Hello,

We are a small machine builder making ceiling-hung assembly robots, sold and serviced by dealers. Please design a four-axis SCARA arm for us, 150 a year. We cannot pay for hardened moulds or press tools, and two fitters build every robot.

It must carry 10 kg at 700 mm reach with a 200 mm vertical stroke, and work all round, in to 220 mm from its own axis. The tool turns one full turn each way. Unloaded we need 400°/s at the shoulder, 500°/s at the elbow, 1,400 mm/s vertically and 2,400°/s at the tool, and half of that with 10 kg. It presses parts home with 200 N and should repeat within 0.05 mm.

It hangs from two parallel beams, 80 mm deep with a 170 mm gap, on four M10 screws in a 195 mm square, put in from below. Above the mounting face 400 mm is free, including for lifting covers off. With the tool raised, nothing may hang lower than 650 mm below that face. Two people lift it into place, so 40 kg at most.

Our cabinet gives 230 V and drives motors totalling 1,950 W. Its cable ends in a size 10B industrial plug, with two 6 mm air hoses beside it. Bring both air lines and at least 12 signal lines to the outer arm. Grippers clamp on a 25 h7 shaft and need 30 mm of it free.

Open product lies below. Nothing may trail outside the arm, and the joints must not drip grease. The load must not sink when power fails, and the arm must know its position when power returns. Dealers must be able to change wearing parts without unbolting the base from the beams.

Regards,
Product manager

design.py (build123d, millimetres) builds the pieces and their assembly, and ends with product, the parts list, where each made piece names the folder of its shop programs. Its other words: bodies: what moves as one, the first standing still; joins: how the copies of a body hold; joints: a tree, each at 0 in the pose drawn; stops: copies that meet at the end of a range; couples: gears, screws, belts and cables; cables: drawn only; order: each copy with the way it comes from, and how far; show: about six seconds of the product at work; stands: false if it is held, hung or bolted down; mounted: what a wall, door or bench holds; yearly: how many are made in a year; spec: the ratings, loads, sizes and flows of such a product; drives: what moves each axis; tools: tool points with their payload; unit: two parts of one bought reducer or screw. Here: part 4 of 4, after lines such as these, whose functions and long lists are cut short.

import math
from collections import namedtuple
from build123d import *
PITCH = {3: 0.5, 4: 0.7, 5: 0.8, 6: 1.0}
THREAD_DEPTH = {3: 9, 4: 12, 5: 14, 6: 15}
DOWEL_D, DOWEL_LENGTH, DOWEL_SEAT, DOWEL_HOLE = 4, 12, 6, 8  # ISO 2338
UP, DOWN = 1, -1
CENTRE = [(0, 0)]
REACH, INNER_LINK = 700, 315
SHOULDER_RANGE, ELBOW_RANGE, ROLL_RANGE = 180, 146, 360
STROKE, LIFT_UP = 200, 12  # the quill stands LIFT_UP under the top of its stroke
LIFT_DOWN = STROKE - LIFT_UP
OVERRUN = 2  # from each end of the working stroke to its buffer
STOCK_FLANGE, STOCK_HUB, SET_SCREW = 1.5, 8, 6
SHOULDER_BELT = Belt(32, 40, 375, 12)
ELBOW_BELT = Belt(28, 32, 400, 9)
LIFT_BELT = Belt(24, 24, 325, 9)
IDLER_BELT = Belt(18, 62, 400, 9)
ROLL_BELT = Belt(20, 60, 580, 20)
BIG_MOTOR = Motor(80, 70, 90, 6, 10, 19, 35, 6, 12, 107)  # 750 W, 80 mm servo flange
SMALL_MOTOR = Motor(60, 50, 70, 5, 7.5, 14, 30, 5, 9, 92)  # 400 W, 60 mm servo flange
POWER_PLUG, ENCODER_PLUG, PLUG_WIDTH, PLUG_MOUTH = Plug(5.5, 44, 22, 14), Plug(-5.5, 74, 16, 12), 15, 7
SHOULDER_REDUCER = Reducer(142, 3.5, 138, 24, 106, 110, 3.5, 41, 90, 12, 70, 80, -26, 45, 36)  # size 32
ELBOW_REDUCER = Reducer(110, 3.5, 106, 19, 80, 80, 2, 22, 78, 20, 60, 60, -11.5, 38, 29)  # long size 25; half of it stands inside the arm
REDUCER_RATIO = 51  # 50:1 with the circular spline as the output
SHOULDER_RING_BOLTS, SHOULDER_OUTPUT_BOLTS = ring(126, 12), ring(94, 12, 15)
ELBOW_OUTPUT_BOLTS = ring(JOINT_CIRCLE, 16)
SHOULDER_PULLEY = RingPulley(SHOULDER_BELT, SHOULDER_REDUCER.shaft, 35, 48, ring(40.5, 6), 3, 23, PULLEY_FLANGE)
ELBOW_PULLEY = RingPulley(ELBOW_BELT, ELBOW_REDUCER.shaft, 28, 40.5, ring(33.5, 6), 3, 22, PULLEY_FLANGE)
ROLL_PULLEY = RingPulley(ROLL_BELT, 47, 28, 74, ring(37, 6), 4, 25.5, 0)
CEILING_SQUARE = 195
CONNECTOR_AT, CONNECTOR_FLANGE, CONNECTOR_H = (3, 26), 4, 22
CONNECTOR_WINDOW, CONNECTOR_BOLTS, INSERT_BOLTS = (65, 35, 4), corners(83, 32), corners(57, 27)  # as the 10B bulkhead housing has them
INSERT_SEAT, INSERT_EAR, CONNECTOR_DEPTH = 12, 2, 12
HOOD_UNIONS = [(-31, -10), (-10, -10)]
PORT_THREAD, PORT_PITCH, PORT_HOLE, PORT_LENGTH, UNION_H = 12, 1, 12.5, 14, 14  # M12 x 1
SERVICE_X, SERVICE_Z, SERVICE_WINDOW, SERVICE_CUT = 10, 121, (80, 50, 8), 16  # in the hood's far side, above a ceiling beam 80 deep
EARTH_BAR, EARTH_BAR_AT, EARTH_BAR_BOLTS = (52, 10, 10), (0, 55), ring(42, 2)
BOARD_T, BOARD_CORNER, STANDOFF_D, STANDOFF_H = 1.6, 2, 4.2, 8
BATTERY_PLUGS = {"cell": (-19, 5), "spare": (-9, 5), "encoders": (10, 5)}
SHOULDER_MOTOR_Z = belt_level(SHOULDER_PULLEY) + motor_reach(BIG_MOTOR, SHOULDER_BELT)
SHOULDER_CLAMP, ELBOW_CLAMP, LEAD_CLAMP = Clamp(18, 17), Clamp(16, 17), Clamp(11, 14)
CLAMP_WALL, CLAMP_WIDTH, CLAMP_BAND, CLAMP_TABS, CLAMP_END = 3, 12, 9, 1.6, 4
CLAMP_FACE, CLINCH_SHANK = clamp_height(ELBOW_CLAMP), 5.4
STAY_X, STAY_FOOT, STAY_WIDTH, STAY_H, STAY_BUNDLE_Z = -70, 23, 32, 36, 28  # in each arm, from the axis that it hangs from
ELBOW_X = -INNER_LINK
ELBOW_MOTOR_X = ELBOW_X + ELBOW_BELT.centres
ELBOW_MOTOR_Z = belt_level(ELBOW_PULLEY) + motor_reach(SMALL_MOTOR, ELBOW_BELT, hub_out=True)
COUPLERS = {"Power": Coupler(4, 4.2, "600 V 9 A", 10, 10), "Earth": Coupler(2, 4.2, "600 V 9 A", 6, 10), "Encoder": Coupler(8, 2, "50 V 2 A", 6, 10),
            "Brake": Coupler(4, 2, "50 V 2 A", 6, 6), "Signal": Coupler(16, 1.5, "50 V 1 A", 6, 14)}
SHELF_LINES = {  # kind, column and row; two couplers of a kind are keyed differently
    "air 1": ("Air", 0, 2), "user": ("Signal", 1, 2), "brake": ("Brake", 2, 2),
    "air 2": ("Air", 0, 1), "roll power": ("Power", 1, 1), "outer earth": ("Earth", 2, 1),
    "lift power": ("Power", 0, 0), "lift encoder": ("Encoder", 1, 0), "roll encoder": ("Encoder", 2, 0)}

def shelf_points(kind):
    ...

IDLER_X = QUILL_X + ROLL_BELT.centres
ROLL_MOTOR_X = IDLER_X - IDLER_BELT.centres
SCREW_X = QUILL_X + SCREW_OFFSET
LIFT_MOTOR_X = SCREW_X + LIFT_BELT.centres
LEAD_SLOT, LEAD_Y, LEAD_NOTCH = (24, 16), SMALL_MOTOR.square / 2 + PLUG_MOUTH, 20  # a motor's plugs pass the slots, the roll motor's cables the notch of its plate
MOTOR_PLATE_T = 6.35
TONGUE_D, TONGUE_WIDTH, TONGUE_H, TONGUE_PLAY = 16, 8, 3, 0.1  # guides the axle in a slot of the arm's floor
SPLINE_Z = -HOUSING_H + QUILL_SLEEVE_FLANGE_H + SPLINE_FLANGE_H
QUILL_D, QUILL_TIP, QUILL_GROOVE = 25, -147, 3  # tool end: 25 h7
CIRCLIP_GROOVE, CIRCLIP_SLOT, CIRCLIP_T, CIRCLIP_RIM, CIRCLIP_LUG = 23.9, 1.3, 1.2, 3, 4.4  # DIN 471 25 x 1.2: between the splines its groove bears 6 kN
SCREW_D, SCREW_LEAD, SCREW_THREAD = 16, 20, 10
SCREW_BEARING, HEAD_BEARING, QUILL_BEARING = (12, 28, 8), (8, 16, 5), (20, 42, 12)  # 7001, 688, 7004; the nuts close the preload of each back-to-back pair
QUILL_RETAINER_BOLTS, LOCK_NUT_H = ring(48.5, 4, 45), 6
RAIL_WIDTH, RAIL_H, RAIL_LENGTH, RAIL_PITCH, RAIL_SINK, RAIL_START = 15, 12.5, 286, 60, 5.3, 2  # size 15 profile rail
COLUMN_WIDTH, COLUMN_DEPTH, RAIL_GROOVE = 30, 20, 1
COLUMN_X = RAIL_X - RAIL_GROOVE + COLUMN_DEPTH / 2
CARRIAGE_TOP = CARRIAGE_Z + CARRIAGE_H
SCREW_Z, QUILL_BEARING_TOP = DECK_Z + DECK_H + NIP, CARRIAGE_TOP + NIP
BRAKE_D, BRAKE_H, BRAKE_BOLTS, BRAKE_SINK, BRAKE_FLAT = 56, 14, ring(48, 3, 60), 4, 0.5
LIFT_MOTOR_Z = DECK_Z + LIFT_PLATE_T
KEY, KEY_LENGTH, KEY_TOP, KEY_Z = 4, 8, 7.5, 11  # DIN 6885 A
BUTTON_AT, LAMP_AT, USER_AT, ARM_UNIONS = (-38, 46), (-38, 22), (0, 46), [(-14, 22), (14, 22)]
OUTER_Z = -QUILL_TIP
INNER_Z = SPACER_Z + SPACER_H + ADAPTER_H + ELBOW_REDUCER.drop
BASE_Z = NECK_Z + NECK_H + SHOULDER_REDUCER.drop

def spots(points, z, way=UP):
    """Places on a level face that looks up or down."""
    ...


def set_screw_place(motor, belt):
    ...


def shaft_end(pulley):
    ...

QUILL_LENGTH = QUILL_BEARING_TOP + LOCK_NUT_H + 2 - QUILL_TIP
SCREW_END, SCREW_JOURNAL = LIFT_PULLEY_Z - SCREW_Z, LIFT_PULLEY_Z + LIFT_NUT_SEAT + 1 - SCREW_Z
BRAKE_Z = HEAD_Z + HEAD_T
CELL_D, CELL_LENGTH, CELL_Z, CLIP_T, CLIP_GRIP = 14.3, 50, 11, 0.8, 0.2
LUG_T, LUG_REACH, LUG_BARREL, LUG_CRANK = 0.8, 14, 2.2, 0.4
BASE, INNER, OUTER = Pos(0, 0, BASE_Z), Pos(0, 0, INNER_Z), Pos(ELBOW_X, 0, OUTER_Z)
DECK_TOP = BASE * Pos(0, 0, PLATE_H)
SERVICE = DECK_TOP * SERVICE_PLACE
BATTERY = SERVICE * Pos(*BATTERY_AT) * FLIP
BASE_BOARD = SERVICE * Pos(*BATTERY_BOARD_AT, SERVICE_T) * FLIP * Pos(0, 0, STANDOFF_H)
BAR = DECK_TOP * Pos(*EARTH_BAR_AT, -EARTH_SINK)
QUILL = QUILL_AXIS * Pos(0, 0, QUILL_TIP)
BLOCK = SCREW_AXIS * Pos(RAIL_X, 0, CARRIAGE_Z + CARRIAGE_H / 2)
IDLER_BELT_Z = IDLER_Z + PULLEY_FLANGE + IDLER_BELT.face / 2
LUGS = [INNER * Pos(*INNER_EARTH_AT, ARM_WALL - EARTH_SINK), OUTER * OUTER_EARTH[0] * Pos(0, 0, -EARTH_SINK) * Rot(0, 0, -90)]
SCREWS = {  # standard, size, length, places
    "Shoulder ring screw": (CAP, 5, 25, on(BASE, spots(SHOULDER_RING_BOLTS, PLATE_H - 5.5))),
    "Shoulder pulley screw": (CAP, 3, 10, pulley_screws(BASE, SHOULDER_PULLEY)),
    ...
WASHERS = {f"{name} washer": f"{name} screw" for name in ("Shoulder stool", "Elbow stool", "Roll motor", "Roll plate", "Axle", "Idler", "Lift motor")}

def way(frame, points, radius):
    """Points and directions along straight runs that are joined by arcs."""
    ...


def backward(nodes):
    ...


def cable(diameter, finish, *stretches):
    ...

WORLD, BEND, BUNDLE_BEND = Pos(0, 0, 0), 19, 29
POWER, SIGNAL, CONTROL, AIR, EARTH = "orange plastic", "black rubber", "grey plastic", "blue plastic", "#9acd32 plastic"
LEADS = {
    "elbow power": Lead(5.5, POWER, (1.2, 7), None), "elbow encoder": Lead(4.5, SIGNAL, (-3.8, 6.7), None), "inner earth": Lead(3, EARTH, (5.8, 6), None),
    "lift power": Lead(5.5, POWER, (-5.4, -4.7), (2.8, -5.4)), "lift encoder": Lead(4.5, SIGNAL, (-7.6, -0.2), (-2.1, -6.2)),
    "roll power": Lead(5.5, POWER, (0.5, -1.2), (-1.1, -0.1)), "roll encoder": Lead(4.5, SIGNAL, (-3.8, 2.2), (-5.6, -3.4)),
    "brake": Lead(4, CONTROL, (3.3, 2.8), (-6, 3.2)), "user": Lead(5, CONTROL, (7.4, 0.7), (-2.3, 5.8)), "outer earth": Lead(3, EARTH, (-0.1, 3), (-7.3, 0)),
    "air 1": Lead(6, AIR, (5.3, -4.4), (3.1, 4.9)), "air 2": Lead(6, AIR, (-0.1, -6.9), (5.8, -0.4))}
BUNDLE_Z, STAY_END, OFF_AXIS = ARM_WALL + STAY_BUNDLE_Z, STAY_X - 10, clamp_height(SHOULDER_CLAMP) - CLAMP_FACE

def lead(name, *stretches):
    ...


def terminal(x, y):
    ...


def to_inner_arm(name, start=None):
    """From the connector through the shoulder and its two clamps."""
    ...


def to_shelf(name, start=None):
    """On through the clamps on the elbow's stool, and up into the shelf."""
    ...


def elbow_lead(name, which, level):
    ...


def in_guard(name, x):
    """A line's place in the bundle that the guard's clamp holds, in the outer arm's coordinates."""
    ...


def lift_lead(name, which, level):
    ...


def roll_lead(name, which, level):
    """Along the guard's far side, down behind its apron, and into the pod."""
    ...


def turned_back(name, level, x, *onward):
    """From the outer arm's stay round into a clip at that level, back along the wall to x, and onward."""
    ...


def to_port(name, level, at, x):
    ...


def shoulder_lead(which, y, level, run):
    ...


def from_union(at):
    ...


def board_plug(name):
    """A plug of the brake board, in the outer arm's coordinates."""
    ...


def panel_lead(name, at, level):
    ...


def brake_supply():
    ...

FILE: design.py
def brake_lead():
    """Through the guard, up with the lift motor's leads, and along the column in its clips."""
    (x, y, z), column, side, top, outside = board_plug("brake"), SCREW_X + COLUMN_X, COLUMN_WIDTH / 2 + 7, BRAKE_Z + BRAKE_H / 2, LEAD_Y + 5
    start = way(OUTER, [(x, y, z), (x, y, 53), (STAY_END - 24, y, 53), in_guard("brake coil", 14), in_guard("brake coil", -8)], 10)
    return "outer arm", start + way(OUTER, [(-200, outside, 48), (LIFT_MOTOR_X, outside, 48), (LIFT_MOTOR_X, outside, 94), (column + 8, outside, 106), (column, side, 136),
                                            (column, side, top), (SCREW_X + math.sqrt(BRAKE_D**2 / 4 - side**2), side, top)], 10)


def battery_lead():
    (x, y), (u, v, w) = BATTERY_PLUGS["cell"], (BASE_BOARD.inverse() * BATTERY * Pos(-CELL_LENGTH / 2, 0, CELL_Z)).position
    return "base", way(BASE_BOARD, [(u, v, w), (u - 10, v, w), (u - 10, v, 26), (x, y, 26), (x, y, BOARD_T)], 8)


def backup_lead():
    """The four encoders' backup pairs leave their cables under the connector."""
    x, y = BATTERY_PLUGS["encoders"]
    return "base", way(BASE_BOARD, [(x, y, BOARD_T), (x, y, 22), (x, y - 14, 22)], 12) + backward(terminal(SERVICE_X - x - CONNECTOR_AT[0], 13))


def from_bar(x, name=None):
    """Up from a terminal of the earth bar; a named line goes over into the bundle."""
    foot = [(x, 0, EARTH_BAR[2] / 2)]
    if name is None:
        return way(BAR, foot + [(x, 0, 30)], BEND)
    u, v = LEADS[name].shoulder
    return way(BAR, foot + [(x, 0, 84), (u + OFF_AXIS, v - EARTH_BAR_AT[1], 84), (u + OFF_AXIS, v - EARTH_BAR_AT[1], 70)], 12)


def earth_lead():
    return "base", terminal(-18, 10) + way(DECK_TOP, [(CONNECTOR_AT[0] - 18, CONNECTOR_AT[1] + 10, 110), (CONNECTOR_AT[0] - 18, CONNECTOR_AT[1] + 10, 90)], BEND) + backward(from_bar(-13.3))


def lug_points(frame, lug):
    """Before an earth lug's barrel, and at it."""
    return [tuple((frame.inverse() * lug * Pos(reach, 0, LUG_CRANK + LUG_BARREL)).position) for reach in (LUG_REACH + 9, LUG_REACH)]


def inner_earth_lead():
    return lead("inner earth", *to_inner_arm("inner earth", from_bar(5.7, "inner earth")), ("inner arm", way(INNER, lug_points(INNER, LUGS[0]), BEND)))


def outer_earth_lead():
    before, barrel = lug_points(OUTER, LUGS[1])
    return turned_back("outer earth", 56, 0, before, barrel)


# Supply, all from the cabinet through the base's connector, which has 12 power poles, 50 signal poles and earth.
#   Shoulder motor: its drive, 200 V three-phase, 4.8 A rated and 15 A peak, on 4 x 1 mm2 with earth; 3 power poles.
#   Elbow, lift and roll motors: a drive each, 200 V three-phase, 2.8 A rated and 9 A peak, each on 4 x 0.5 mm2 with earth; 9 power poles.
#   Encoders: 5 V, 0.15 A each, and the serial pair to their drives, on 3 shielded pairs; with their shields, 20 poles of one signal module.
#   Backup: 3.6 V, 0.2 mA, from the cell through the battery board's 8-way plug to the third pair of each encoder; no pole.
#   Brake and lamp: 24 V, 0.5 A, on 4 x 0.25 mm2 to the brake board, which joins the controller's brake contact and the release button; 4 poles of the other module.
#     The four lines are 0 V, the brake contact's, the lamp's, and the release button's own, which comes from the battery module in the cabinet.
#     The contact is dry, with no diode of its own; the board clamps the coil at 33 V, so that the brake closes in about 20 ms.
#   User signals: 30 V, 0.5 A a line, 15 lines to the socket in the port cap; 15 poles beside the brake's. Air: two 6 mm tubes, 0.6 MPa.
#   Earth: 1.5 mm2 from the connector to the earth bar on the base plate; from there to the four motors, and to a screw of its own in each arm.
# The cabinet's two-channel stop is of category 1: the drives stop the axes, the brake drops, and then the torque goes off. Without power the drives short their motors.
# The fuses of all rails but the backup are in the cabinet; the cell has its diodes and series resistor on the battery board.
# The leads are torsion-rated, and lie loose and greased between each joint's bracket and stay. There a clamp squeezes all of them, wiped dry, so no twist goes further.
# In the inner arm two clamps on the stool hold them, and the shelf's foot lies between them and the belt. In the outer arm they run in the belt guard, clamped at its mouth.
# The nine lines to the outer arm part at the connector shelf, the earth with a plug of its own. Unplugged, they let the elbow's belt lift off over them, or come out with the outer arm.
STARTS = {"air 1": from_union(HOOD_UNIONS[1]), "air 2": from_union(HOOD_UNIONS[0]), "outer earth": from_bar(-5.7, "outer earth")}
CABLES = [
    cable(6.5, POWER, shoulder_lead(POWER_PLUG, 2, BASE_Z + 72, 44)),
    cable(4.5, SIGNAL, shoulder_lead(ENCODER_PLUG, 9, BASE_Z + 64, 66)),
    elbow_lead("elbow power", POWER_PLUG, 50), elbow_lead("elbow encoder", ENCODER_PLUG, 57), inner_earth_lead(),
    *[to_shelf(name, STARTS.get(name)) for name in SHELF_LINES],
    lift_lead("lift power", POWER_PLUG, 36), lift_lead("lift encoder", ENCODER_PLUG, 42),
    roll_lead("roll power", POWER_PLUG, 38), roll_lead("roll encoder", ENCODER_PLUG, 44),
    brake_supply(), outer_earth_lead(), to_port("user", 47.5, USER_AT, 10),
    to_port("air 1", 19.5, ARM_UNIONS[0], 8), to_port("air 2", 13, ARM_UNIONS[1], 16),
    cable(3, CONTROL, brake_lead()),
    cable(3, CONTROL, panel_lead("button", BUTTON_AT, 46)),
    cable(3, CONTROL, panel_lead("lamp", LAMP_AT, 32)),
    cable(2.5, "red plastic", battery_lead()),
    cable(4, "red plastic", backup_lead()),
    cable(3, EARTH, earth_lead()),
]


# ================================================================ parts list
def made(material, finish):
    return {"material": material, "finish": finish}


def bought(name, finish, material, grams=None, threads=()):
    return {"bought": name, "finish": finish, "material": material, **({"grams": grams} if grams else {}), **({"threads": list(threads)} if threads else {})}


def thread_list(places, size, depth=None, male=False, pitch=None):
    return [{"male": male, "d": size, "pitch": pitch or PITCH[size], "from": tuple(place.position), "to": tuple((place * Pos(0, 0, -(depth or THREAD_DEPTH[size]))).position)}
            for place in places]


WHITE, IVORY, DARK, BLACK = "#f1f0ec paint", "#f1f0ec plastic", "blackened steel", "black plastic"
ALUMINIUM, SHEET, STEEL = "aluminium 6061-T6", "aluminium 5052-H32", "steel"
SHOULDER_UNIT = "hollow strain wave reducer size 32, 50:1, with crossed-roller bearing and lip seals"
ELBOW_UNIT = "long high-torque hollow strain wave reducer size 25, 50:1, with crossed-roller bearing and lip seals"
BIG_SERVO, SMALL_SERVO = (f"AC servo motor 200 V {watts} W with absolute encoder" for watts in (750, 400))
SPLINE_UNIT, SCREW_UNIT = "rotary ball spline 25 with hollow shaft", "ball screw 16 x 20 with flanged nut"
RAIL_UNIT, BRAKE_UNIT = "profile rail guide size 15 with flanged block", "spring-applied brake 24 V 8 W, 1.3 N m"
PANEL_THREAD = thread_list(spots(CENTRE, 0), PORT_THREAD, PORT_LENGTH, True, PORT_PITCH)

MADE = {
    "Base plate": made(ALUMINIUM, WHITE), "Hood": made("aluminium A356", WHITE), "Service plate": made("mild steel S235", WHITE),
    "Shoulder stool": made(ALUMINIUM, "aluminium"), "Elbow stool": made(ALUMINIUM, "aluminium"),
    "Shoulder pulley": made(ALUMINIUM, "aluminium"), "Elbow pulley": made(ALUMINIUM, "aluminium"),
    "Roll pulley": made(ALUMINIUM, "aluminium"), "Lift pulley": made(ALUMINIUM, "aluminium"), "Idler": made(ALUMINIUM, "aluminium"),
    "Idler pinion": made(ALUMINIUM, "aluminium"), "Roll flange": made("steel DC01", "zinc steel"),
    "Shoulder sleeve": made("acetal (POM)", "white plastic"), "Elbow sleeve": made("acetal (POM)", "white plastic"),
    "Harness bracket": made("steel DC01", "zinc steel"), "Harness stay": made("steel DC01", "zinc steel"), "Board tray": made(SHEET, WHITE),
    "Battery board": made("FR4", "green plastic"), "Brake board": made("FR4", "green plastic"),
    "Neck": made(ALUMINIUM, WHITE), "Elbow adapter": made(ALUMINIUM, WHITE), "Spacer": made(ALUMINIUM, WHITE),
    "Inner arm": made("aluminium 6063-T6", WHITE), "Outer arm": made("aluminium 6063-T6", WHITE),
    "Inner cap": made(SHEET, WHITE), "Front cap": made(SHEET, WHITE), "Port cap": made(SHEET, WHITE), "Hatch": made(SHEET, WHITE),
    "Hump": made("ABS V0", IVORY), "Pod": made("ABS V0", IVORY), "Quill cover": made("ABS V0", IVORY),
    "Roll motor plate": made("mild steel S235", "zinc steel"), "Lift motor plate": made("mild steel S235", "zinc steel"),
    "Idler axle": made("steel C45", DARK), "Idler spacer": made("steel C45", DARK), "Stop collar": made("steel C45", DARK),
    "Quill housing": made(ALUMINIUM, "#2b2b2b paint"), "Quill sleeve": made(ALUMINIUM, WHITE),
    "Lift deck": made(ALUMINIUM, "aluminium"), "Column": made(ALUMINIUM, "aluminium"),
    "Lift head": made(ALUMINIUM, "aluminium"), "Carriage": made(ALUMINIUM, "aluminium"),
    "Screw retainer": made("mild steel S235", "zinc steel"), "Quill retainer": made("mild steel S235", "zinc steel"),
    "Buffer": made("TPU", IVORY), "Collar buffer": made("TPU", IVORY),  # 90 Shore A
    "Connector shelf": made("steel DC01", "zinc steel"), "Belt guard": made("steel DC01", "zinc steel"),
}
BOUGHT = {
    "Connector": bought("heavy-duty bulkhead housing size 10B with two levers", "aluminium", "aluminium", 130, thread_list(spots(INSERT_BOLTS, INSERT_SEAT), 3)),
    "Connector insert": bought("modular connector insert size 10B: 12 poles 250 V 10 A, 2 x 25 signal poles 50 V, earth", "grey plastic", "PC", 90),
    "Air union": bought("push-in bulkhead union 6 mm, M12 x 1", "brass", "brass", 20, PANEL_THREAD),
    "Shoulder reducer housing": bought(SHOULDER_UNIT, DARK, STEEL, 1550, thread_list(spots(SHOULDER_RING_BOLTS, 0), 5)),
    "Shoulder reducer output": bought(SHOULDER_UNIT, DARK, STEEL, 1050, thread_list(spots(SHOULDER_OUTPUT_BOLTS, -SHOULDER_REDUCER.drop, DOWN), 5)),
    "Shoulder wave generator": bought(SHOULDER_UNIT, STEEL, STEEL, 550, thread_list(shaft_end(SHOULDER_PULLEY), SHOULDER_PULLEY.screw)),
    "Elbow reducer housing": bought(ELBOW_UNIT, DARK, STEEL, 1200),
    "Elbow reducer output": bought(ELBOW_UNIT, DARK, STEEL, 520, thread_list(spots(ELBOW_OUTPUT_BOLTS, -ELBOW_REDUCER.drop, DOWN), 4)),
    "Elbow wave generator": bought(ELBOW_UNIT, STEEL, STEEL, 380, thread_list(shaft_end(ELBOW_PULLEY), ELBOW_PULLEY.screw)),
    "Motor 750 W": bought(BIG_SERVO, "#26282b paint", "aluminium", 1650), "Rotor 750 W": bought(BIG_SERVO, STEEL, STEEL, 600),
    "Motor 400 W": bought(SMALL_SERVO, "#26282b paint", "aluminium", 850), "Rotor 400 W": bought(SMALL_SERVO, STEEL, STEEL, 270),
    **{f"Motor pulley {belt.driver}T": bought(f"timing pulley 5GT with {flanges}, {belt.driver} teeth, keyed bore {motor.shaft}", "aluminium", "aluminium",
                                              threads=thread_list([set_screw_place(motor, belt)], 4, SET_SCREW))
       for motor, belt, flanges in ((BIG_MOTOR, SHOULDER_BELT, "two flanges"), (SMALL_MOTOR, ELBOW_BELT, "two flanges"), (SMALL_MOTOR, IDLER_BELT, "two flanges"),
                                    (SMALL_MOTOR, LIFT_BELT, "one flange"))},
    **{f"{name} belt": bought(f"timing belt {belt.length}-5GT-{belt.width}", "black rubber", "rubber")
       for name, belt in (("Shoulder", SHOULDER_BELT), ("Elbow", ELBOW_BELT), ("Lift", LIFT_BELT), ("Idler", IDLER_BELT), ("Roll", ROLL_BELT))},
    "Spline ring": bought(SPLINE_UNIT, STEEL, STEEL, 230),
    "Spline nut": bought(SPLINE_UNIT, STEEL, STEEL, 480, thread_list(shaft_end(ROLL_PULLEY), ROLL_PULLEY.screw)),
    "Quill": bought(SPLINE_UNIT, "#e4e4e0 steel", STEEL, 1190, thread_list(spots(CENTRE, QUILL_LENGTH), QUILL_BEARING[0], LOCK_NUT_H + 4, True, 1)),
    "Circlip": {**bought(f"circlip DIN 471 {QUILL_D} x {CIRCLIP_T}", DARK, "spring steel"), "flexible": True},
    "Lock nut": bought("bearing lock nut KM4, M20 x 1", STEEL, STEEL, 20, thread_list(spots(CENTRE, LOCK_NUT_H), QUILL_BEARING[0], LOCK_NUT_H, pitch=1)),
    "Ball screw": bought(SCREW_UNIT, STEEL, STEEL, 460, thread_list(spots(CENTRE, SCREW_END, DOWN), SCREW_THREAD, SCREW_JOURNAL - SCREW_END, True, 1)),
    "Ball nut": bought(SCREW_UNIT, STEEL, STEEL, 200),
    "Rail": bought(RAIL_UNIT, STEEL, STEEL, 350), "Rail block": bought(RAIL_UNIT, STEEL, STEEL, 210),
    "Brake": bought(BRAKE_UNIT, DARK, STEEL, 190), "Brake disc": bought(BRAKE_UNIT, STEEL, STEEL, 20),
    **{f"{name} bearing {side}": {"bought": f"BEARING {size}"} for name, size in (("Idler", 6900), ("Head", 688)) for side in ("inner", "outer")},
    **{f"{name} bearing {side}": bought(f"sealed angular contact ball bearing {size}, of a preloaded back-to-back pair", STEEL, STEEL, grams)
       for name, size, rings in (("Deck", 7001, (7, 14)), ("Quill", 7004, (24, 44))) for side, grams in zip(("inner", "outer"), rings)},
    "Key": bought(f"parallel key DIN 6885 A {KEY} x {KEY} x {KEY_LENGTH}", STEEL, STEEL),
    "Shoulder O-ring": {"bought": "ORING 67.5x1.5"}, "Elbow O-ring": {"bought": "ORING 57.5x1.5"},
    **{f"{name} clamp": bought(f"rubber-lined P-clip DIN 3016, {clamp.bore} x {CLAMP_BAND}, for M4", "black rubber", STEEL, grams)
       for name, clamp, grams in (("Shoulder", SHOULDER_CLAMP, 9), ("Elbow", ELBOW_CLAMP, 8), ("Lead", LEAD_CLAMP, 6))},
    **{f"{kind} {half}": bought(f"keyed wire-to-wire {sort}, {coupler.poles} poles at {coupler.pitch} mm, {coupler.rating}", finish, "PA6")
       for kind, coupler in COUPLERS.items() for half, sort, finish in (("socket", "panel socket", "white plastic"), ("plug", "plug with latch", BLACK))},
    "Battery": bought("lithium cell ER14505 3.6 V with lead and plug", "#6a3d9a plastic", STEEL, 19),
    "Battery clip": {**bought("spring clip for an AA cell", "zinc steel", "spring steel"), "flexible": True},
    "Earth bar": bought("earth terminal bar, 8 ways", "brass", "brass"), "Earth lug": bought("ring terminal M4", "brass", "copper"),
    "Lock washer": bought("serrated lock washer DIN 6798 A 4.3", "zinc steel", "spring steel"),
    "Brake release button": bought("push button 12 mm, 24 V 2 A", BLACK, "plastic", 8, PANEL_THREAD),
    "Lamp": bought("indicator lamp 12 mm, LED 24 V 15 mA", "#f0a020 plastic", "plastic", 6, PANEL_THREAD),
    "User socket": bought("panel socket M12, 17 poles, 30 V", STEEL, "brass", 15, PANEL_THREAD),
    "Panel nut": {"bought": "ISO4035 M12x1"}, "Pulley nut": {"bought": "ISO4035 M10x1"},
    "Cable bush": bought("split oval cable bush for a slot 24 x 16", "black rubber", "rubber"),
    "Cable clip": bought("self-adhesive cable clip", "white plastic", "PA6"),
    "Standoff": {"bought": "STANDOFF M3x8"}, "Clinch nut": {"bought": "CLINCH M4"},
    **{name: {"bought": f"ISO7089 M{SCREWS[screw][1]}"} for name, screw in WASHERS.items()},
    "Dowel": {"bought": f"ISO2338 {DOWEL_D}x{DOWEL_LENGTH}"},
    **{name: {"bought": f"{standard} M{size}x{length}", "finish": DARK} for name, (standard, size, length, _) in SCREWS.items()},
}


def numbers(name, first, last):
    return [f"{name}-{k}" for k in range(first, last + 1)]


def copies(*names):
    """All copies of a kind of screw or washer, the copy named, or the only copy of a piece."""
    count = lambda name: len(SCREWS[WASHERS.get(name, name)][3]) if name in SCREWS or name in WASHERS else 1
    return [copy for name in names for copy in ([name] if name[-2] == "-" else numbers(name, 1, count(name)))]


def pair(name):
    return numbers(name, 1, 2)


# ================================================================ order of assembly
ABOVE, BELOW, FRONT, BACK, NEAR, FAR = [0, 0, 1], [0, 0, -1], [-1, 0, 0], [1, 0, 0], [0, -1, 0], [0, 1, 0]
OUTSIDE = [round(v, 4) for v in Plane(SERVICE).z_dir]  # square to the service plate
INSIDE = [-v for v in OUTSIDE]


def first(*names):
    return {"put": copies(*names)}


def put(names, side, travel):
    return {"put": copies(names) if isinstance(names, str) else names, "from": side, "travel": travel}


def group(name, *steps):
    return {"group": name, "steps": list(steps)}


def screw_down(name, side, travel):
    """A kind of screw, after its washers if it has any."""
    return [put(f"{name} {part}", side, travel) for part in ("washer", "screw") if part == "screw" or f"{name} washer" in WASHERS]


def lay(belt):
    # An endless belt is looped over both pulleys while its motor or idler is still loose; their screws then lock that, slid tight
    return {"put": copies(belt), "in_place": "wound"}


def clamp_steps(clamp, k, side):
    """The k-th clamp with its clinch nut and screw; side is where the sheet's face looks."""
    # A clamp is opened round its bundle, and its screw tightened, when the harness is threaded
    return [put(f"Clinch nut-{k + 4}", [-v for v in side], 10), put(clamp, side, 15), put(f"Clamp screw-{k}", side, 20)]


def stay_steps(k, clamp):
    """In through the hatch's window, with its clamp."""
    return [group(f"stay {k}", first(f"Harness stay-{k}"), put(numbers("Clinch nut", 2 * k - 1, 2 * k), ABOVE, 15), *clamp_steps(clamp, 2 * k, NEAR)),
            {"put": [f"@stay {k}"], "path": [[0, 0, 1], [-STAY_X, -CLAMP_FACE, 0], [0, 0, -70]]}, put(numbers("Stay screw", 2 * k - 1, 2 * k), BELOW, 20)]


def coupler_halves(half):
    return [copy for kind in COUPLERS for copy in numbers(f"{kind} {half}", 1, len(shelf_points(kind)))]


def earth_steps(first_screw, last_screw, side, travel):
    return [put(numbers(part, first_screw, last_screw), side, travel) for part in ("Lock washer", "Earth screw")]


def bearing(name, k):
    return [f"{name} bearing inner-{k}", f"{name} bearing outer-{k}"]


def motor_group(name, motor, rotor, pulley, set_screw, mount, side, *more):
    """A motor with its pulley, screwed to its stool or plate; side is where its shaft points."""
    return group(f"{name} motor", first(motor, rotor), put([pulley], side, 40), put([set_screw], FRONT if side == BELOW else BACK, 20),
                 put(mount, side, 50), *screw_down(f"{name} motor", [-v for v in side], 130), *more)


SHOULDER_STEPS = [
    first("Base plate"),
    put(copies("Shoulder reducer housing", "Shoulder reducer output", "Shoulder wave generator"), BELOW, 60),
    put("Shoulder ring screw", ABOVE, 50), put("Shoulder pulley", ABOVE, 30), put("Shoulder pulley screw", ABOVE, 30),
    motor_group("Shoulder", "Motor 750 W-1", "Rotor 750 W-1", "Motor pulley 32T-1", "Set screw-1", "Shoulder stool", BELOW),
    put(["@Shoulder motor"], ABOVE, 60), lay("Shoulder belt"), *screw_down("Shoulder stool", ABOVE, 170),
    group("neck", first("Neck"), put("Shoulder O-ring", ABOVE, 15), put("Shoulder sleeve", ABOVE, 15), put("Dowel-1", BELOW, 15)),
    put(["@neck"], BELOW, 110), put("Neck screw", BELOW, 80),
    group("base bracket", first("Harness bracket-1"), *clamp_steps("Shoulder clamp-1", 1, BACK)),
    put(["@base bracket"], ABOVE, 70), put(pair("Bracket screw"), ABOVE, 80),
    put("Earth bar", ABOVE, 40), *earth_steps(1, 2, ABOVE, 40),
]
INNER_ARM_STEPS = [
    first("Inner arm"), *stay_steps(1, "Shoulder clamp-2"),
    {"put": ["Earth lug-1"], "path": [[0, 0, 5], [-LUG_REACH, 0, 0], [0, 0, 90]]}, *earth_steps(3, 3, ABOVE, 90),
    put(copies("Elbow reducer housing", "Elbow reducer output", "Elbow wave generator"), BELOW, 40),
    put("Elbow ring screw", BELOW, 40), put("Elbow pulley", ABOVE, 90), put("Elbow pulley screw", ABOVE, 90),
    motor_group("Elbow", "Motor 400 W-1", "Rotor 400 W-1", "Motor pulley 28T-1", "Set screw-2", "Elbow stool", BELOW),
    put(["@Elbow motor"], ABOVE, 90), lay("Elbow belt"), *screw_down("Elbow stool", BELOW, 30),
    group("spacer", first("Spacer"), put("Dowel-2", BELOW, 15),
          group("adapter", first("Elbow adapter"), put("Dowel-3", BELOW, 25), put("Elbow O-ring", ABOVE, 15), put("Elbow sleeve", ABOVE, 15)), put(["@adapter"], ABOVE, 25)),
    put(["@spacer"], BELOW, 80),
    *[{"put": [screw], "path": [[0, 0, -45], [3 * x, 3 * y, 0]]} for screw, (x, y) in zip(copies("Elbow output screw"), ELBOW_OUTPUT_BOLTS)],
    group("elbow bracket", first("Harness bracket-2"), *clamp_steps("Elbow clamp-1", 3, FRONT)),
    put(["@elbow bracket"], ABOVE, 90), put(numbers("Bracket screw", 3, 4), ABOVE, 90),
    put("Elbow clamp-4", FRONT, 230), put("Elbow clamp-3", FRONT, 230), put(numbers("Clamp screw", 6, 7), ABOVE, 110),
    group("shelf", first("Connector shelf"), put(numbers("Air union", 5, 6), ABOVE, 25), put(numbers("Panel nut", 6, 7), BELOW, 15), put(coupler_halves("socket"), ABOVE, 20)),
    put(["@shelf"], ABOVE, 60), put("Shelf screw", ABOVE, 30),
]
LIFT_STEPS = [
    first("Lift deck"), put("Buffer", ABOVE, 15),
    put(bearing("Deck", 1), ABOVE, 30), put(bearing("Deck", 2), ABOVE, 30),
    put("Screw retainer", ABOVE, 15), put("Deck retainer screw", ABOVE, 20),
    group("column", first("Column"), put(numbers("Dowel", 4, 5), BELOW, 15), put(numbers("Cable clip", 3, 4), FAR, 15),
          put(copies("Rail", "Rail block"), FRONT, 20), put(numbers("Rail screw", 1, 3), FRONT, 50),
          {**put(numbers("Rail screw", 4, 5), FRONT, 50), "aside": {"Rail block-1": [0, 0, -2 * RAIL_PITCH]}}),
    put(["@column"], ABOVE, 20), put("Column screw", BELOW, 30),
    group("carriage", first("Carriage"), put(bearing("Quill", 1), ABOVE, 40), put(bearing("Quill", 2), ABOVE, 40),
          put("Quill retainer", ABOVE, 15), put("Quill retainer screw", ABOVE, 20)),
    put(["@carriage"], FRONT, 20), put("Block screw", BACK, 60),
    put(copies("Ball screw", "Ball nut"), ABOVE, 340), put("Ball nut screw", ABOVE, 70),
    {"put": ["Key-1"], "path": [[3, 0, 0], [0, 0, -25]]},
    group("lift pulley", first("Lift pulley"), put("Lift belt", ABOVE, 20)), put(["@lift pulley"], BELOW, 45), put("Pulley nut", BELOW, 20),
    group("head", first("Lift head"), put(bearing("Head", 1), ABOVE, 15)),
    put(["@head"], ABOVE, 40), put("Head screw", ABOVE, 40), put(copies("Brake", "Brake disc"), ABOVE, 25), put("Brake screw", ABOVE, 30),
]
OUTER_ARM_STEPS = [
    first("Outer arm"),
    group("idler", first("Idler"), put("Idler pinion", ABOVE, 15), put(bearing("Idler", 1), BELOW, 15), put("Idler spacer", ABOVE, 35),
          put(bearing("Idler", 2), ABOVE, 20), put(bearing("Idler", 3), ABOVE, 15), put("Idler axle", BELOW, 50), *screw_down("Idler", ABOVE, 20),
          put("Idler belt", ABOVE, 45)),
    # The idler, with its belt round the wheel, is led along under the open top window, until its tongue drops into the floor's slot
    {"put": ["@idler"], "path": [[0, 0, TONGUE_H + 0.5], [-310, 0, 0]]}, {"put": ["Cable bush-1"], "path": [[0, 0, 20], [0, -8, 0], [0, 0, 60]]},
    # The slack loop is drawn open through that window, and the motor's pulley comes up into it. Its plate is slid tight after the idler is.
    motor_group("Roll", "Motor 400 W-3", "Rotor 400 W-3", "Motor pulley 18T-1", "Set screw-4", "Roll motor plate", ABOVE),
    {**put(["@Roll motor"], BELOW, 45), "aside": {"Idler belt-1": [-12, 0, 0]}}, *screw_down("Roll plate", BELOW, 110),
    put("Quill housing", BELOW, 15), put("Housing screw", ABOVE, 90),
    put(copies("Spline ring", "Spline nut", "Quill"), BELOW, 400), put("Quill sleeve", BELOW, 130), put("Spline screw", BELOW, 140), put("Collar buffer", BELOW, 130),
    group("roll pulley", first("Roll pulley"), put("Roll flange-2", BELOW, 15), put(numbers("Roll flange screw", 7, 12), BELOW, 20)),
    put(["@roll pulley"], ABOVE, 340), put("Roll pulley screw", ABOVE, 340),
    lay("Roll belt"), *screw_down("Axle", BELOW, 20), put("Roll flange-1", ABOVE, 320), put(numbers("Roll flange screw", 1, 6), ABOVE, 60),
    group("guard", first("Belt guard"), *clamp_steps("Lead clamp-1", 5, ABOVE)), put(["@guard"], BACK, 380), put("Guard screw", ABOVE, 20),
    *stay_steps(2, "Elbow clamp-2"), *[{"put": [clip], "path": [[0, 0, z], [140, 0, 0]]} for clip, z in zip(pair("Cable clip"), (2, -2))],
    # The lift comes down with its belt on; the motor drops into the loop while it is slack, and is slid tight
    group("lift", *LIFT_STEPS), put(["@lift"], ABOVE, 300), put("Lock nut", ABOVE, 60), put("Deck screw", ABOVE, 330),
    motor_group("Lift", "Motor 400 W-2", "Rotor 400 W-2", "Motor pulley 24T-1", "Set screw-3", "Lift motor plate", BELOW, put("Cable bush-2", BELOW, 15)),
    {"put": ["@Lift motor"], "path": [[-2, 0, 0], [0, 0, 45]]}, put("Lift plate screw", ABOVE, 120),
]
CLOSING_STEPS = [
    group("hood", first("Hood"), put(pair("Air union"), ABOVE, 25), put("Connector", ABOVE, 30), put("Connector screw", ABOVE, 50)),
    put(["@hood"], ABOVE, 180), put("Connector insert", ABOVE, 60), put("Insert screw", ABOVE, 50),
    *[{"put": numbers("Hood screw", k, k + 1), "path": [[0, 0, -35], [0, y, 0]]} for k, y in ((1, 100), (3, -100))],
    group("service plate", first("Service plate"), put(pair("Standoff"), OUTSIDE, 15), put("Battery board", INSIDE, 30), put(pair("Board screw"), INSIDE, 30),
          put("Battery clip", INSIDE, 30), put("Clip screw", INSIDE, 30), put("Battery", INSIDE, 30)),
    put(["@service plate"], OUTSIDE, 40), put("Service screw", OUTSIDE, 20),
    put(coupler_halves("plug"), ABOVE, 20), put("Hump", ABOVE, 70), put("Hump screw", ABOVE, 70),
    put("Inner cap-1", FRONT, 20), put(numbers("Inner cap screw", 1, 4), FRONT, 20), put("Inner cap-2", BACK, 20), put(numbers("Inner cap screw", 5, 8), BACK, 20),
    put("Quill cover", ABOVE, 340), put("Cover screw", ABOVE, 120),
    put("Pod", BELOW, 120), put("Pod screw", BELOW, 130),
    put("Front cap", FRONT, 20), put(numbers("Outer cap screw", 1, 4), FRONT, 20),
    group("port cap", first("Port cap"), put(copies("Brake release button", "Lamp", "User socket", "Air union-3", "Air union-4"), BACK, 25), put(numbers("Panel nut", 1, 5), FRONT, 20)),
    put(["@port cap"], BACK, 30), put(numbers("Outer cap screw", 5, 8), BACK, 20),
    {"put": ["Earth lug-2"], "path": [[0, 0, -15], [-35, -25, 0], [0, 0, -65]]}, *earth_steps(4, 4, BELOW, 80),
    group("tray", first("Board tray"), put(numbers("Standoff", 3, 6), BELOW, 15), put("Brake board", ABOVE, 30), put(numbers("Board screw", 3, 6), ABOVE, 30)),
    put(["@tray"], BELOW, 30), put("Hatch", BELOW, 15), put("Hatch screw", BELOW, 20),
    group("collar", first("Stop collar"), put("Collar screw", NEAR, 40)), put(["@collar"], BELOW, 60), put("Circlip", BELOW, 45),
]


def hinge(name, on_body, moves, x, z, limit=None):
    return {"name": name, "type": "hinge", "on": on_body, "moves": moves, "at": [x, 0, z], "axis": [0, 0, 1], **({"range": [-limit, limit]} if limit else {})}


def belted(follows, drive, wheel, driver, belt):
    return {"follows": follows, "drive": drive, "between": copies(wheel, driver), "belt": f"{belt} belt-1"}


product = {
    "name": "Ceiling SCARA robot, 700 mm, 10 kg",
    "yearly": 150,
    "pieces": {**{name: {"folder": name.lower().replace(" ", "_"), **entry} for name, entry in MADE.items()}, **BOUGHT},
    "stands": False,
    "mounted": ["Base plate-1"],
    "bodies": {
        "base": ["Base plate-1"],
        "shoulder input": copies("Shoulder wave generator", "Shoulder pulley", "Shoulder pulley screw"),
        "shoulder rotor": copies("Rotor 750 W", "Motor pulley 32T", "Set screw-1"),

        "inner arm": copies("Inner arm", "Shoulder reducer output", "Neck", "Shoulder O-ring", "Shoulder sleeve", "Neck screw", "Inner arm screw", "Dowel-1",
                            *pair("Inner cap"), "Inner cap screw", "Hatch-1", *numbers("Hatch screw", 1, 4), "Hump", "Hump screw", "Elbow reducer housing",
                            "Elbow ring screw", "Elbow stool", "Elbow stool screw", "Motor 400 W-1", "Elbow motor screw", "Elbow belt", "Harness bracket-2",
                            *numbers("Bracket screw", 3, 4), "Elbow stool washer", "Earth lug-1", "Lock washer-3", "Earth screw-3",
                            "Harness stay-1", *pair("Clinch nut"), *pair("Stay screw"), "Shoulder clamp-2", "Elbow clamp-1", *numbers("Elbow clamp", 3, 4),
                            *numbers("Clinch nut", 6, 7), *numbers("Clamp screw", 2, 3), *numbers("Clamp screw", 6, 7), "Connector shelf", "Shelf screw",
                            *coupler_halves("socket"), *coupler_halves("plug"), *numbers("Air union", 5, 6), *numbers("Panel nut", 6, 7)),
        "elbow input": copies("Elbow wave generator", "Elbow pulley", "Elbow pulley screw"),
        "elbow rotor": copies("Rotor 400 W-1", "Motor pulley 28T-1", "Set screw-2"),
        "outer arm": copies("Outer arm", "Elbow reducer output", "Elbow adapter", "Elbow O-ring", "Elbow sleeve", "Spacer", "Elbow output screw",
                            "Outer arm screw", *numbers("Dowel", 2, 5), "Front cap", "Port cap", "Outer cap screw", "Board tray", *numbers("Hatch screw", 5, 8),
                            "Brake release button", "Lamp", "User socket", *numbers("Air union", 3, 4), *numbers("Panel nut", 1, 5),
                            *numbers("Standoff", 3, 6), "Brake board", *numbers("Board screw", 3, 6), "Harness stay-2", "Elbow clamp-2", *numbers("Clinch nut", 3, 4),
                            "Belt guard", "Guard screw", "Lead clamp", *numbers("Clinch nut", 8, 9), *numbers("Clamp screw", 4, 5),
                            *numbers("Stay screw", 3, 4), *pair("Cable bush"), "Roll motor plate", "Motor 400 W-3", "Roll motor screw", "Roll plate screw", "Pod", "Pod screw",
                            "Idler axle", "Axle screw", *numbers("Idler bearing inner", 1, 3), "Idler spacer", "Idler washer", "Idler screw", "Idler belt", "Roll belt",
                            "Quill housing", "Housing screw", "Quill sleeve", "Collar buffer", "Spline ring", "Spline screw",
                            "Lift deck", "Deck screw", "Column", "Column screw", "Rail", "Rail screw", *pair("Deck bearing outer"), "Screw retainer",
                            "Deck retainer screw", "Buffer", "Lift head", "Head screw", "Head bearing outer", "Brake", "Brake screw", "Lift motor plate",
                            "Motor 400 W-2", "Lift motor screw", "Lift plate screw", "Lift belt", "Quill cover", "Cover screw", "Roll motor washer",
                            "Roll plate washer", "Axle washer", "Lift motor washer", *numbers("Cable clip", 1, 4), "Earth lug-2", "Lock washer-4", "Earth screw-4"),
        "ball screw": copies("Ball screw", *pair("Deck bearing inner"), "Head bearing inner", "Key", "Lift pulley", "Pulley nut", "Brake disc"),
        "lift rotor": copies("Rotor 400 W-2", "Motor pulley 24T", "Set screw-3"),
        "carriage": copies("Carriage", "Rail block", "Block screw", "Ball nut", "Ball nut screw", *pair("Quill bearing outer"), "Quill retainer", "Quill retainer screw"),
        "quill": copies("Quill", *pair("Quill bearing inner"), "Lock nut", "Stop collar", "Collar screw", "Circlip"),
        "spline nut": copies("Spline nut", "Roll pulley", "Roll pulley screw", *pair("Roll flange"), "Roll flange screw"),
        "idler": copies("Idler", "Idler pinion", *numbers("Idler bearing outer", 1, 3)),
        "roll rotor": copies("Rotor 400 W-3", "Motor pulley 18T", "Set screw-4"),
    },
    "joins": [
        ["Dowel-1", "Neck-1", "press"], ["Dowel-2", "Spacer-1", "press"],  # m6 pins in H7 holes, drawn at their nominal size
        ["Dowel-3", "Elbow adapter-1", "press"], *[[dowel, "Column-1", "press"] for dowel in numbers("Dowel", 4, 5)],
        # Self-clinching: the sheet flows into their groove
        *[[standoff, "Service plate-1", "press"] for standoff in pair("Standoff")], *[[standoff, "Board tray-1", "press"] for standoff in numbers("Standoff", 3, 6)],
        *[[nut, f"Harness stay-{k}", "press"] for k in (1, 2) for nut in numbers("Clinch nut", 2 * k - 1, 2 * k)],
        *[[nut, sheet, "press"] for nut, sheet in zip(numbers("Clinch nut", 5, 9), ("Harness bracket-1", "Harness stay-1", "Harness bracket-2", "Harness stay-2", "Belt guard-1"))],
        ["Cable bush-1", "Outer arm-1", "press"], ["Cable bush-2", "Lift motor plate-1", "press"],
        *[[socket, "Connector shelf-1", "snap"] for socket in coupler_halves("socket")],
        *[[plug, socket, "snap"] for plug, socket in zip(coupler_halves("plug"), coupler_halves("socket"))],
        ["Circlip-1", "Quill-1", "snap"],
        ["Idler pinion-1", "Idler-1", "press"], ["Idler bearing outer-1", "Idler-1", "press"],
        *[[outer, "Idler pinion-1", "press"] for outer in numbers("Idler bearing outer", 2, 3)],
        ["Head bearing inner-1", "Ball screw-1", "press"],  # a ground k5 journal, drawn at its nominal size
        ["Buffer-1", "Lift deck-1", "press"], ["Collar buffer-1", "Quill sleeve-1", "press"],
        *[[clip, "Outer arm-1", "glue"] for clip in pair("Cable clip")], *[[clip, "Column-1", "glue"] for clip in numbers("Cable clip", 3, 4)],
        ["Stop collar-1", "Quill-1", "clamp"], ["Battery clip-1", "Battery-1", "clamp"],
    ],
    "joints": [
        hinge("shoulder", "base", "inner arm", 0, BASE_Z - SHOULDER_REDUCER.ring_h / 2, SHOULDER_RANGE),
        hinge("shoulder input", "base", "shoulder input", 0, BASE_Z),
        hinge("shoulder rotor", "base", "shoulder rotor", SHOULDER_BELT.centres, BASE_Z + SHOULDER_MOTOR_Z),
        hinge("elbow", "inner arm", "outer arm", ELBOW_X, INNER_Z - ELBOW_REDUCER.ring_h / 2, ELBOW_RANGE),
        hinge("elbow input", "inner arm", "elbow input", ELBOW_X, INNER_Z),
        hinge("elbow rotor", "inner arm", "elbow rotor", ELBOW_MOTOR_X, INNER_Z + ELBOW_MOTOR_Z),
        {"name": "lift", "type": "slide", "on": "outer arm", "moves": "carriage", "at": tuple(BLOCK.position), "axis": [0, 0, 1],
         "range": [-LIFT_DOWN - OVERRUN, LIFT_UP + OVERRUN]},
        hinge("ball screw", "outer arm", "ball screw", ELBOW_X + SCREW_X, OUTER_Z + SCREW_Z),
        hinge("lift rotor", "outer arm", "lift rotor", ELBOW_X + LIFT_MOTOR_X, OUTER_Z + LIFT_MOTOR_Z),
        hinge("roll", "carriage", "quill", -REACH, OUTER_Z + CARRIAGE_TOP - QUILL_BEARING[2], ROLL_RANGE),
        hinge("spline nut", "outer arm", "spline nut", -REACH, OUTER_Z + SPLINE_Z),
        hinge("idler", "outer arm", "idler", ELBOW_X + IDLER_X, OUTER_Z + IDLER_BELT_Z),
        hinge("roll rotor", "outer arm", "roll rotor", ELBOW_X + ROLL_MOTOR_X, OUTER_Z - MOTOR_PLATE_T),
    ],
    "stops": [{"joint": "lift", "at": -LIFT_DOWN - OVERRUN, "between": ["Carriage-1", "Buffer-1"]},
              {"joint": "lift", "at": LIFT_UP + OVERRUN, "between": ["Stop collar-1", "Collar buffer-1"]}],
    "couples": [
        {"follows": "shoulder input", "drive": "shoulder", "ratio": REDUCER_RATIO, "between": copies("Shoulder wave generator", "Shoulder reducer output"), "unit": True},
        belted("shoulder rotor", "shoulder input", "Motor pulley 32T", "Shoulder pulley", "Shoulder"),
        {"follows": "elbow input", "drive": "elbow", "ratio": REDUCER_RATIO, "between": copies("Elbow wave generator", "Elbow reducer output"), "unit": True},
        belted("elbow rotor", "elbow input", "Motor pulley 28T-1", "Elbow pulley", "Elbow"),
        {"follows": "ball screw", "drive": "lift", "ratio": -360 / SCREW_LEAD, "between": copies("Ball screw", "Ball nut"), "unit": True},
        belted("lift rotor", "ball screw", "Motor pulley 24T", "Lift pulley", "Lift"),
        {"follows": "spline nut", "drive": "roll", "ratio": 1, "between": copies("Spline nut", "Quill")},
        belted("idler", "spline nut", "Idler pinion", "Roll pulley", "Roll"),
        belted("roll rotor", "idler", "Motor pulley 18T", "Idler", "Idler"),
    ],
    # Shoulder 2.39 N m x 1.25 x 51 x 0.75, held to the reducer's rating; elbow 1.27 N m x 1.14 x 51 x 0.7;
    # lift 1.27 N m on a 20 mm lead x 0.85; roll 1.27 N m x 10.33 x 0.9, its peak held to three quarters of what the belt bears.
    # The speeds are those without a load. The controller divides them by the square root of (1 + 0.3 x the payload in kg): 79% at 2 kg, 67% at 4, 60% at 6, half at 10.
    # The reducers' bearings bear 580 and 260 N m of tilt. With the quill down and both arms at those speeds they see at most 425 and 219 N m, whatever the payload.
    # The controller works both tilts out along each move, and eases the ramps, the lift's too, where these would use up the rest.
    "drives": [
        {"joint": "shoulder", "by": copies("Motor 750 W", "Rotor 750 W"), "rated": 99, "peak": 200, "speed": 450},
        {"joint": "elbow", "by": copies("Motor 400 W-1", "Rotor 400 W-1"), "rated": 51, "peak": 100, "speed": 600},
        {"joint": "lift", "by": copies("Motor 400 W-2", "Rotor 400 W-2"), "rated": 335, "peak": 1000, "speed": 1600, "brake": True},
        {"joint": "roll", "by": copies("Motor 400 W-3", "Rotor 400 W-3"), "rated": 11.8, "peak": 20, "speed": 2700},
    ],
    "tools": [{"on": "Quill-1", "at": tuple(QUILL.position), "payload_kg": 10}],
    "cables": CABLES,
    "order": [
        *SHOULDER_STEPS,
        group("inner arm", *INNER_ARM_STEPS), put(["@inner arm"], BELOW, 30), put("Inner arm screw", BELOW, 100),
        group("outer arm", *OUTER_ARM_STEPS), put(["@outer arm"], BELOW, 30), put("Outer arm screw", BELOW, 90),
        *CLOSING_STEPS,
    ],
    "show": [
        {"move": {"shoulder": 60, "elbow": -100, "roll": 90}, "seconds": 1.2},
        {"move": {"lift": -LIFT_DOWN}, "seconds": 0.6},
        {"move": {"lift": 0}, "seconds": 0.6},
        {"move": {"shoulder": -50, "elbow": 90, "roll": -270}, "seconds": 1.6},
        {"move": {"lift": -LIFT_DOWN}, "seconds": 0.6},
        {"move": {"lift": 0}, "seconds": 0.6},
        {"move": {"shoulder": 0, "elbow": 0, "roll": 0}, "seconds": 1.2},
    ],
    "spec": {
        "grams": 32000,
        "mates": [["Base plate-1", f"holes {CEILING_SQUARE}"]],
        "volts": 230, "watts": 1950,
        "loads": [{"on": "Quill-1", "newtons": newtons, "way": way, "at": tuple(QUILL.position)} for newtons, way in ((200, ABOVE), (100, BELOW))],
    },
}
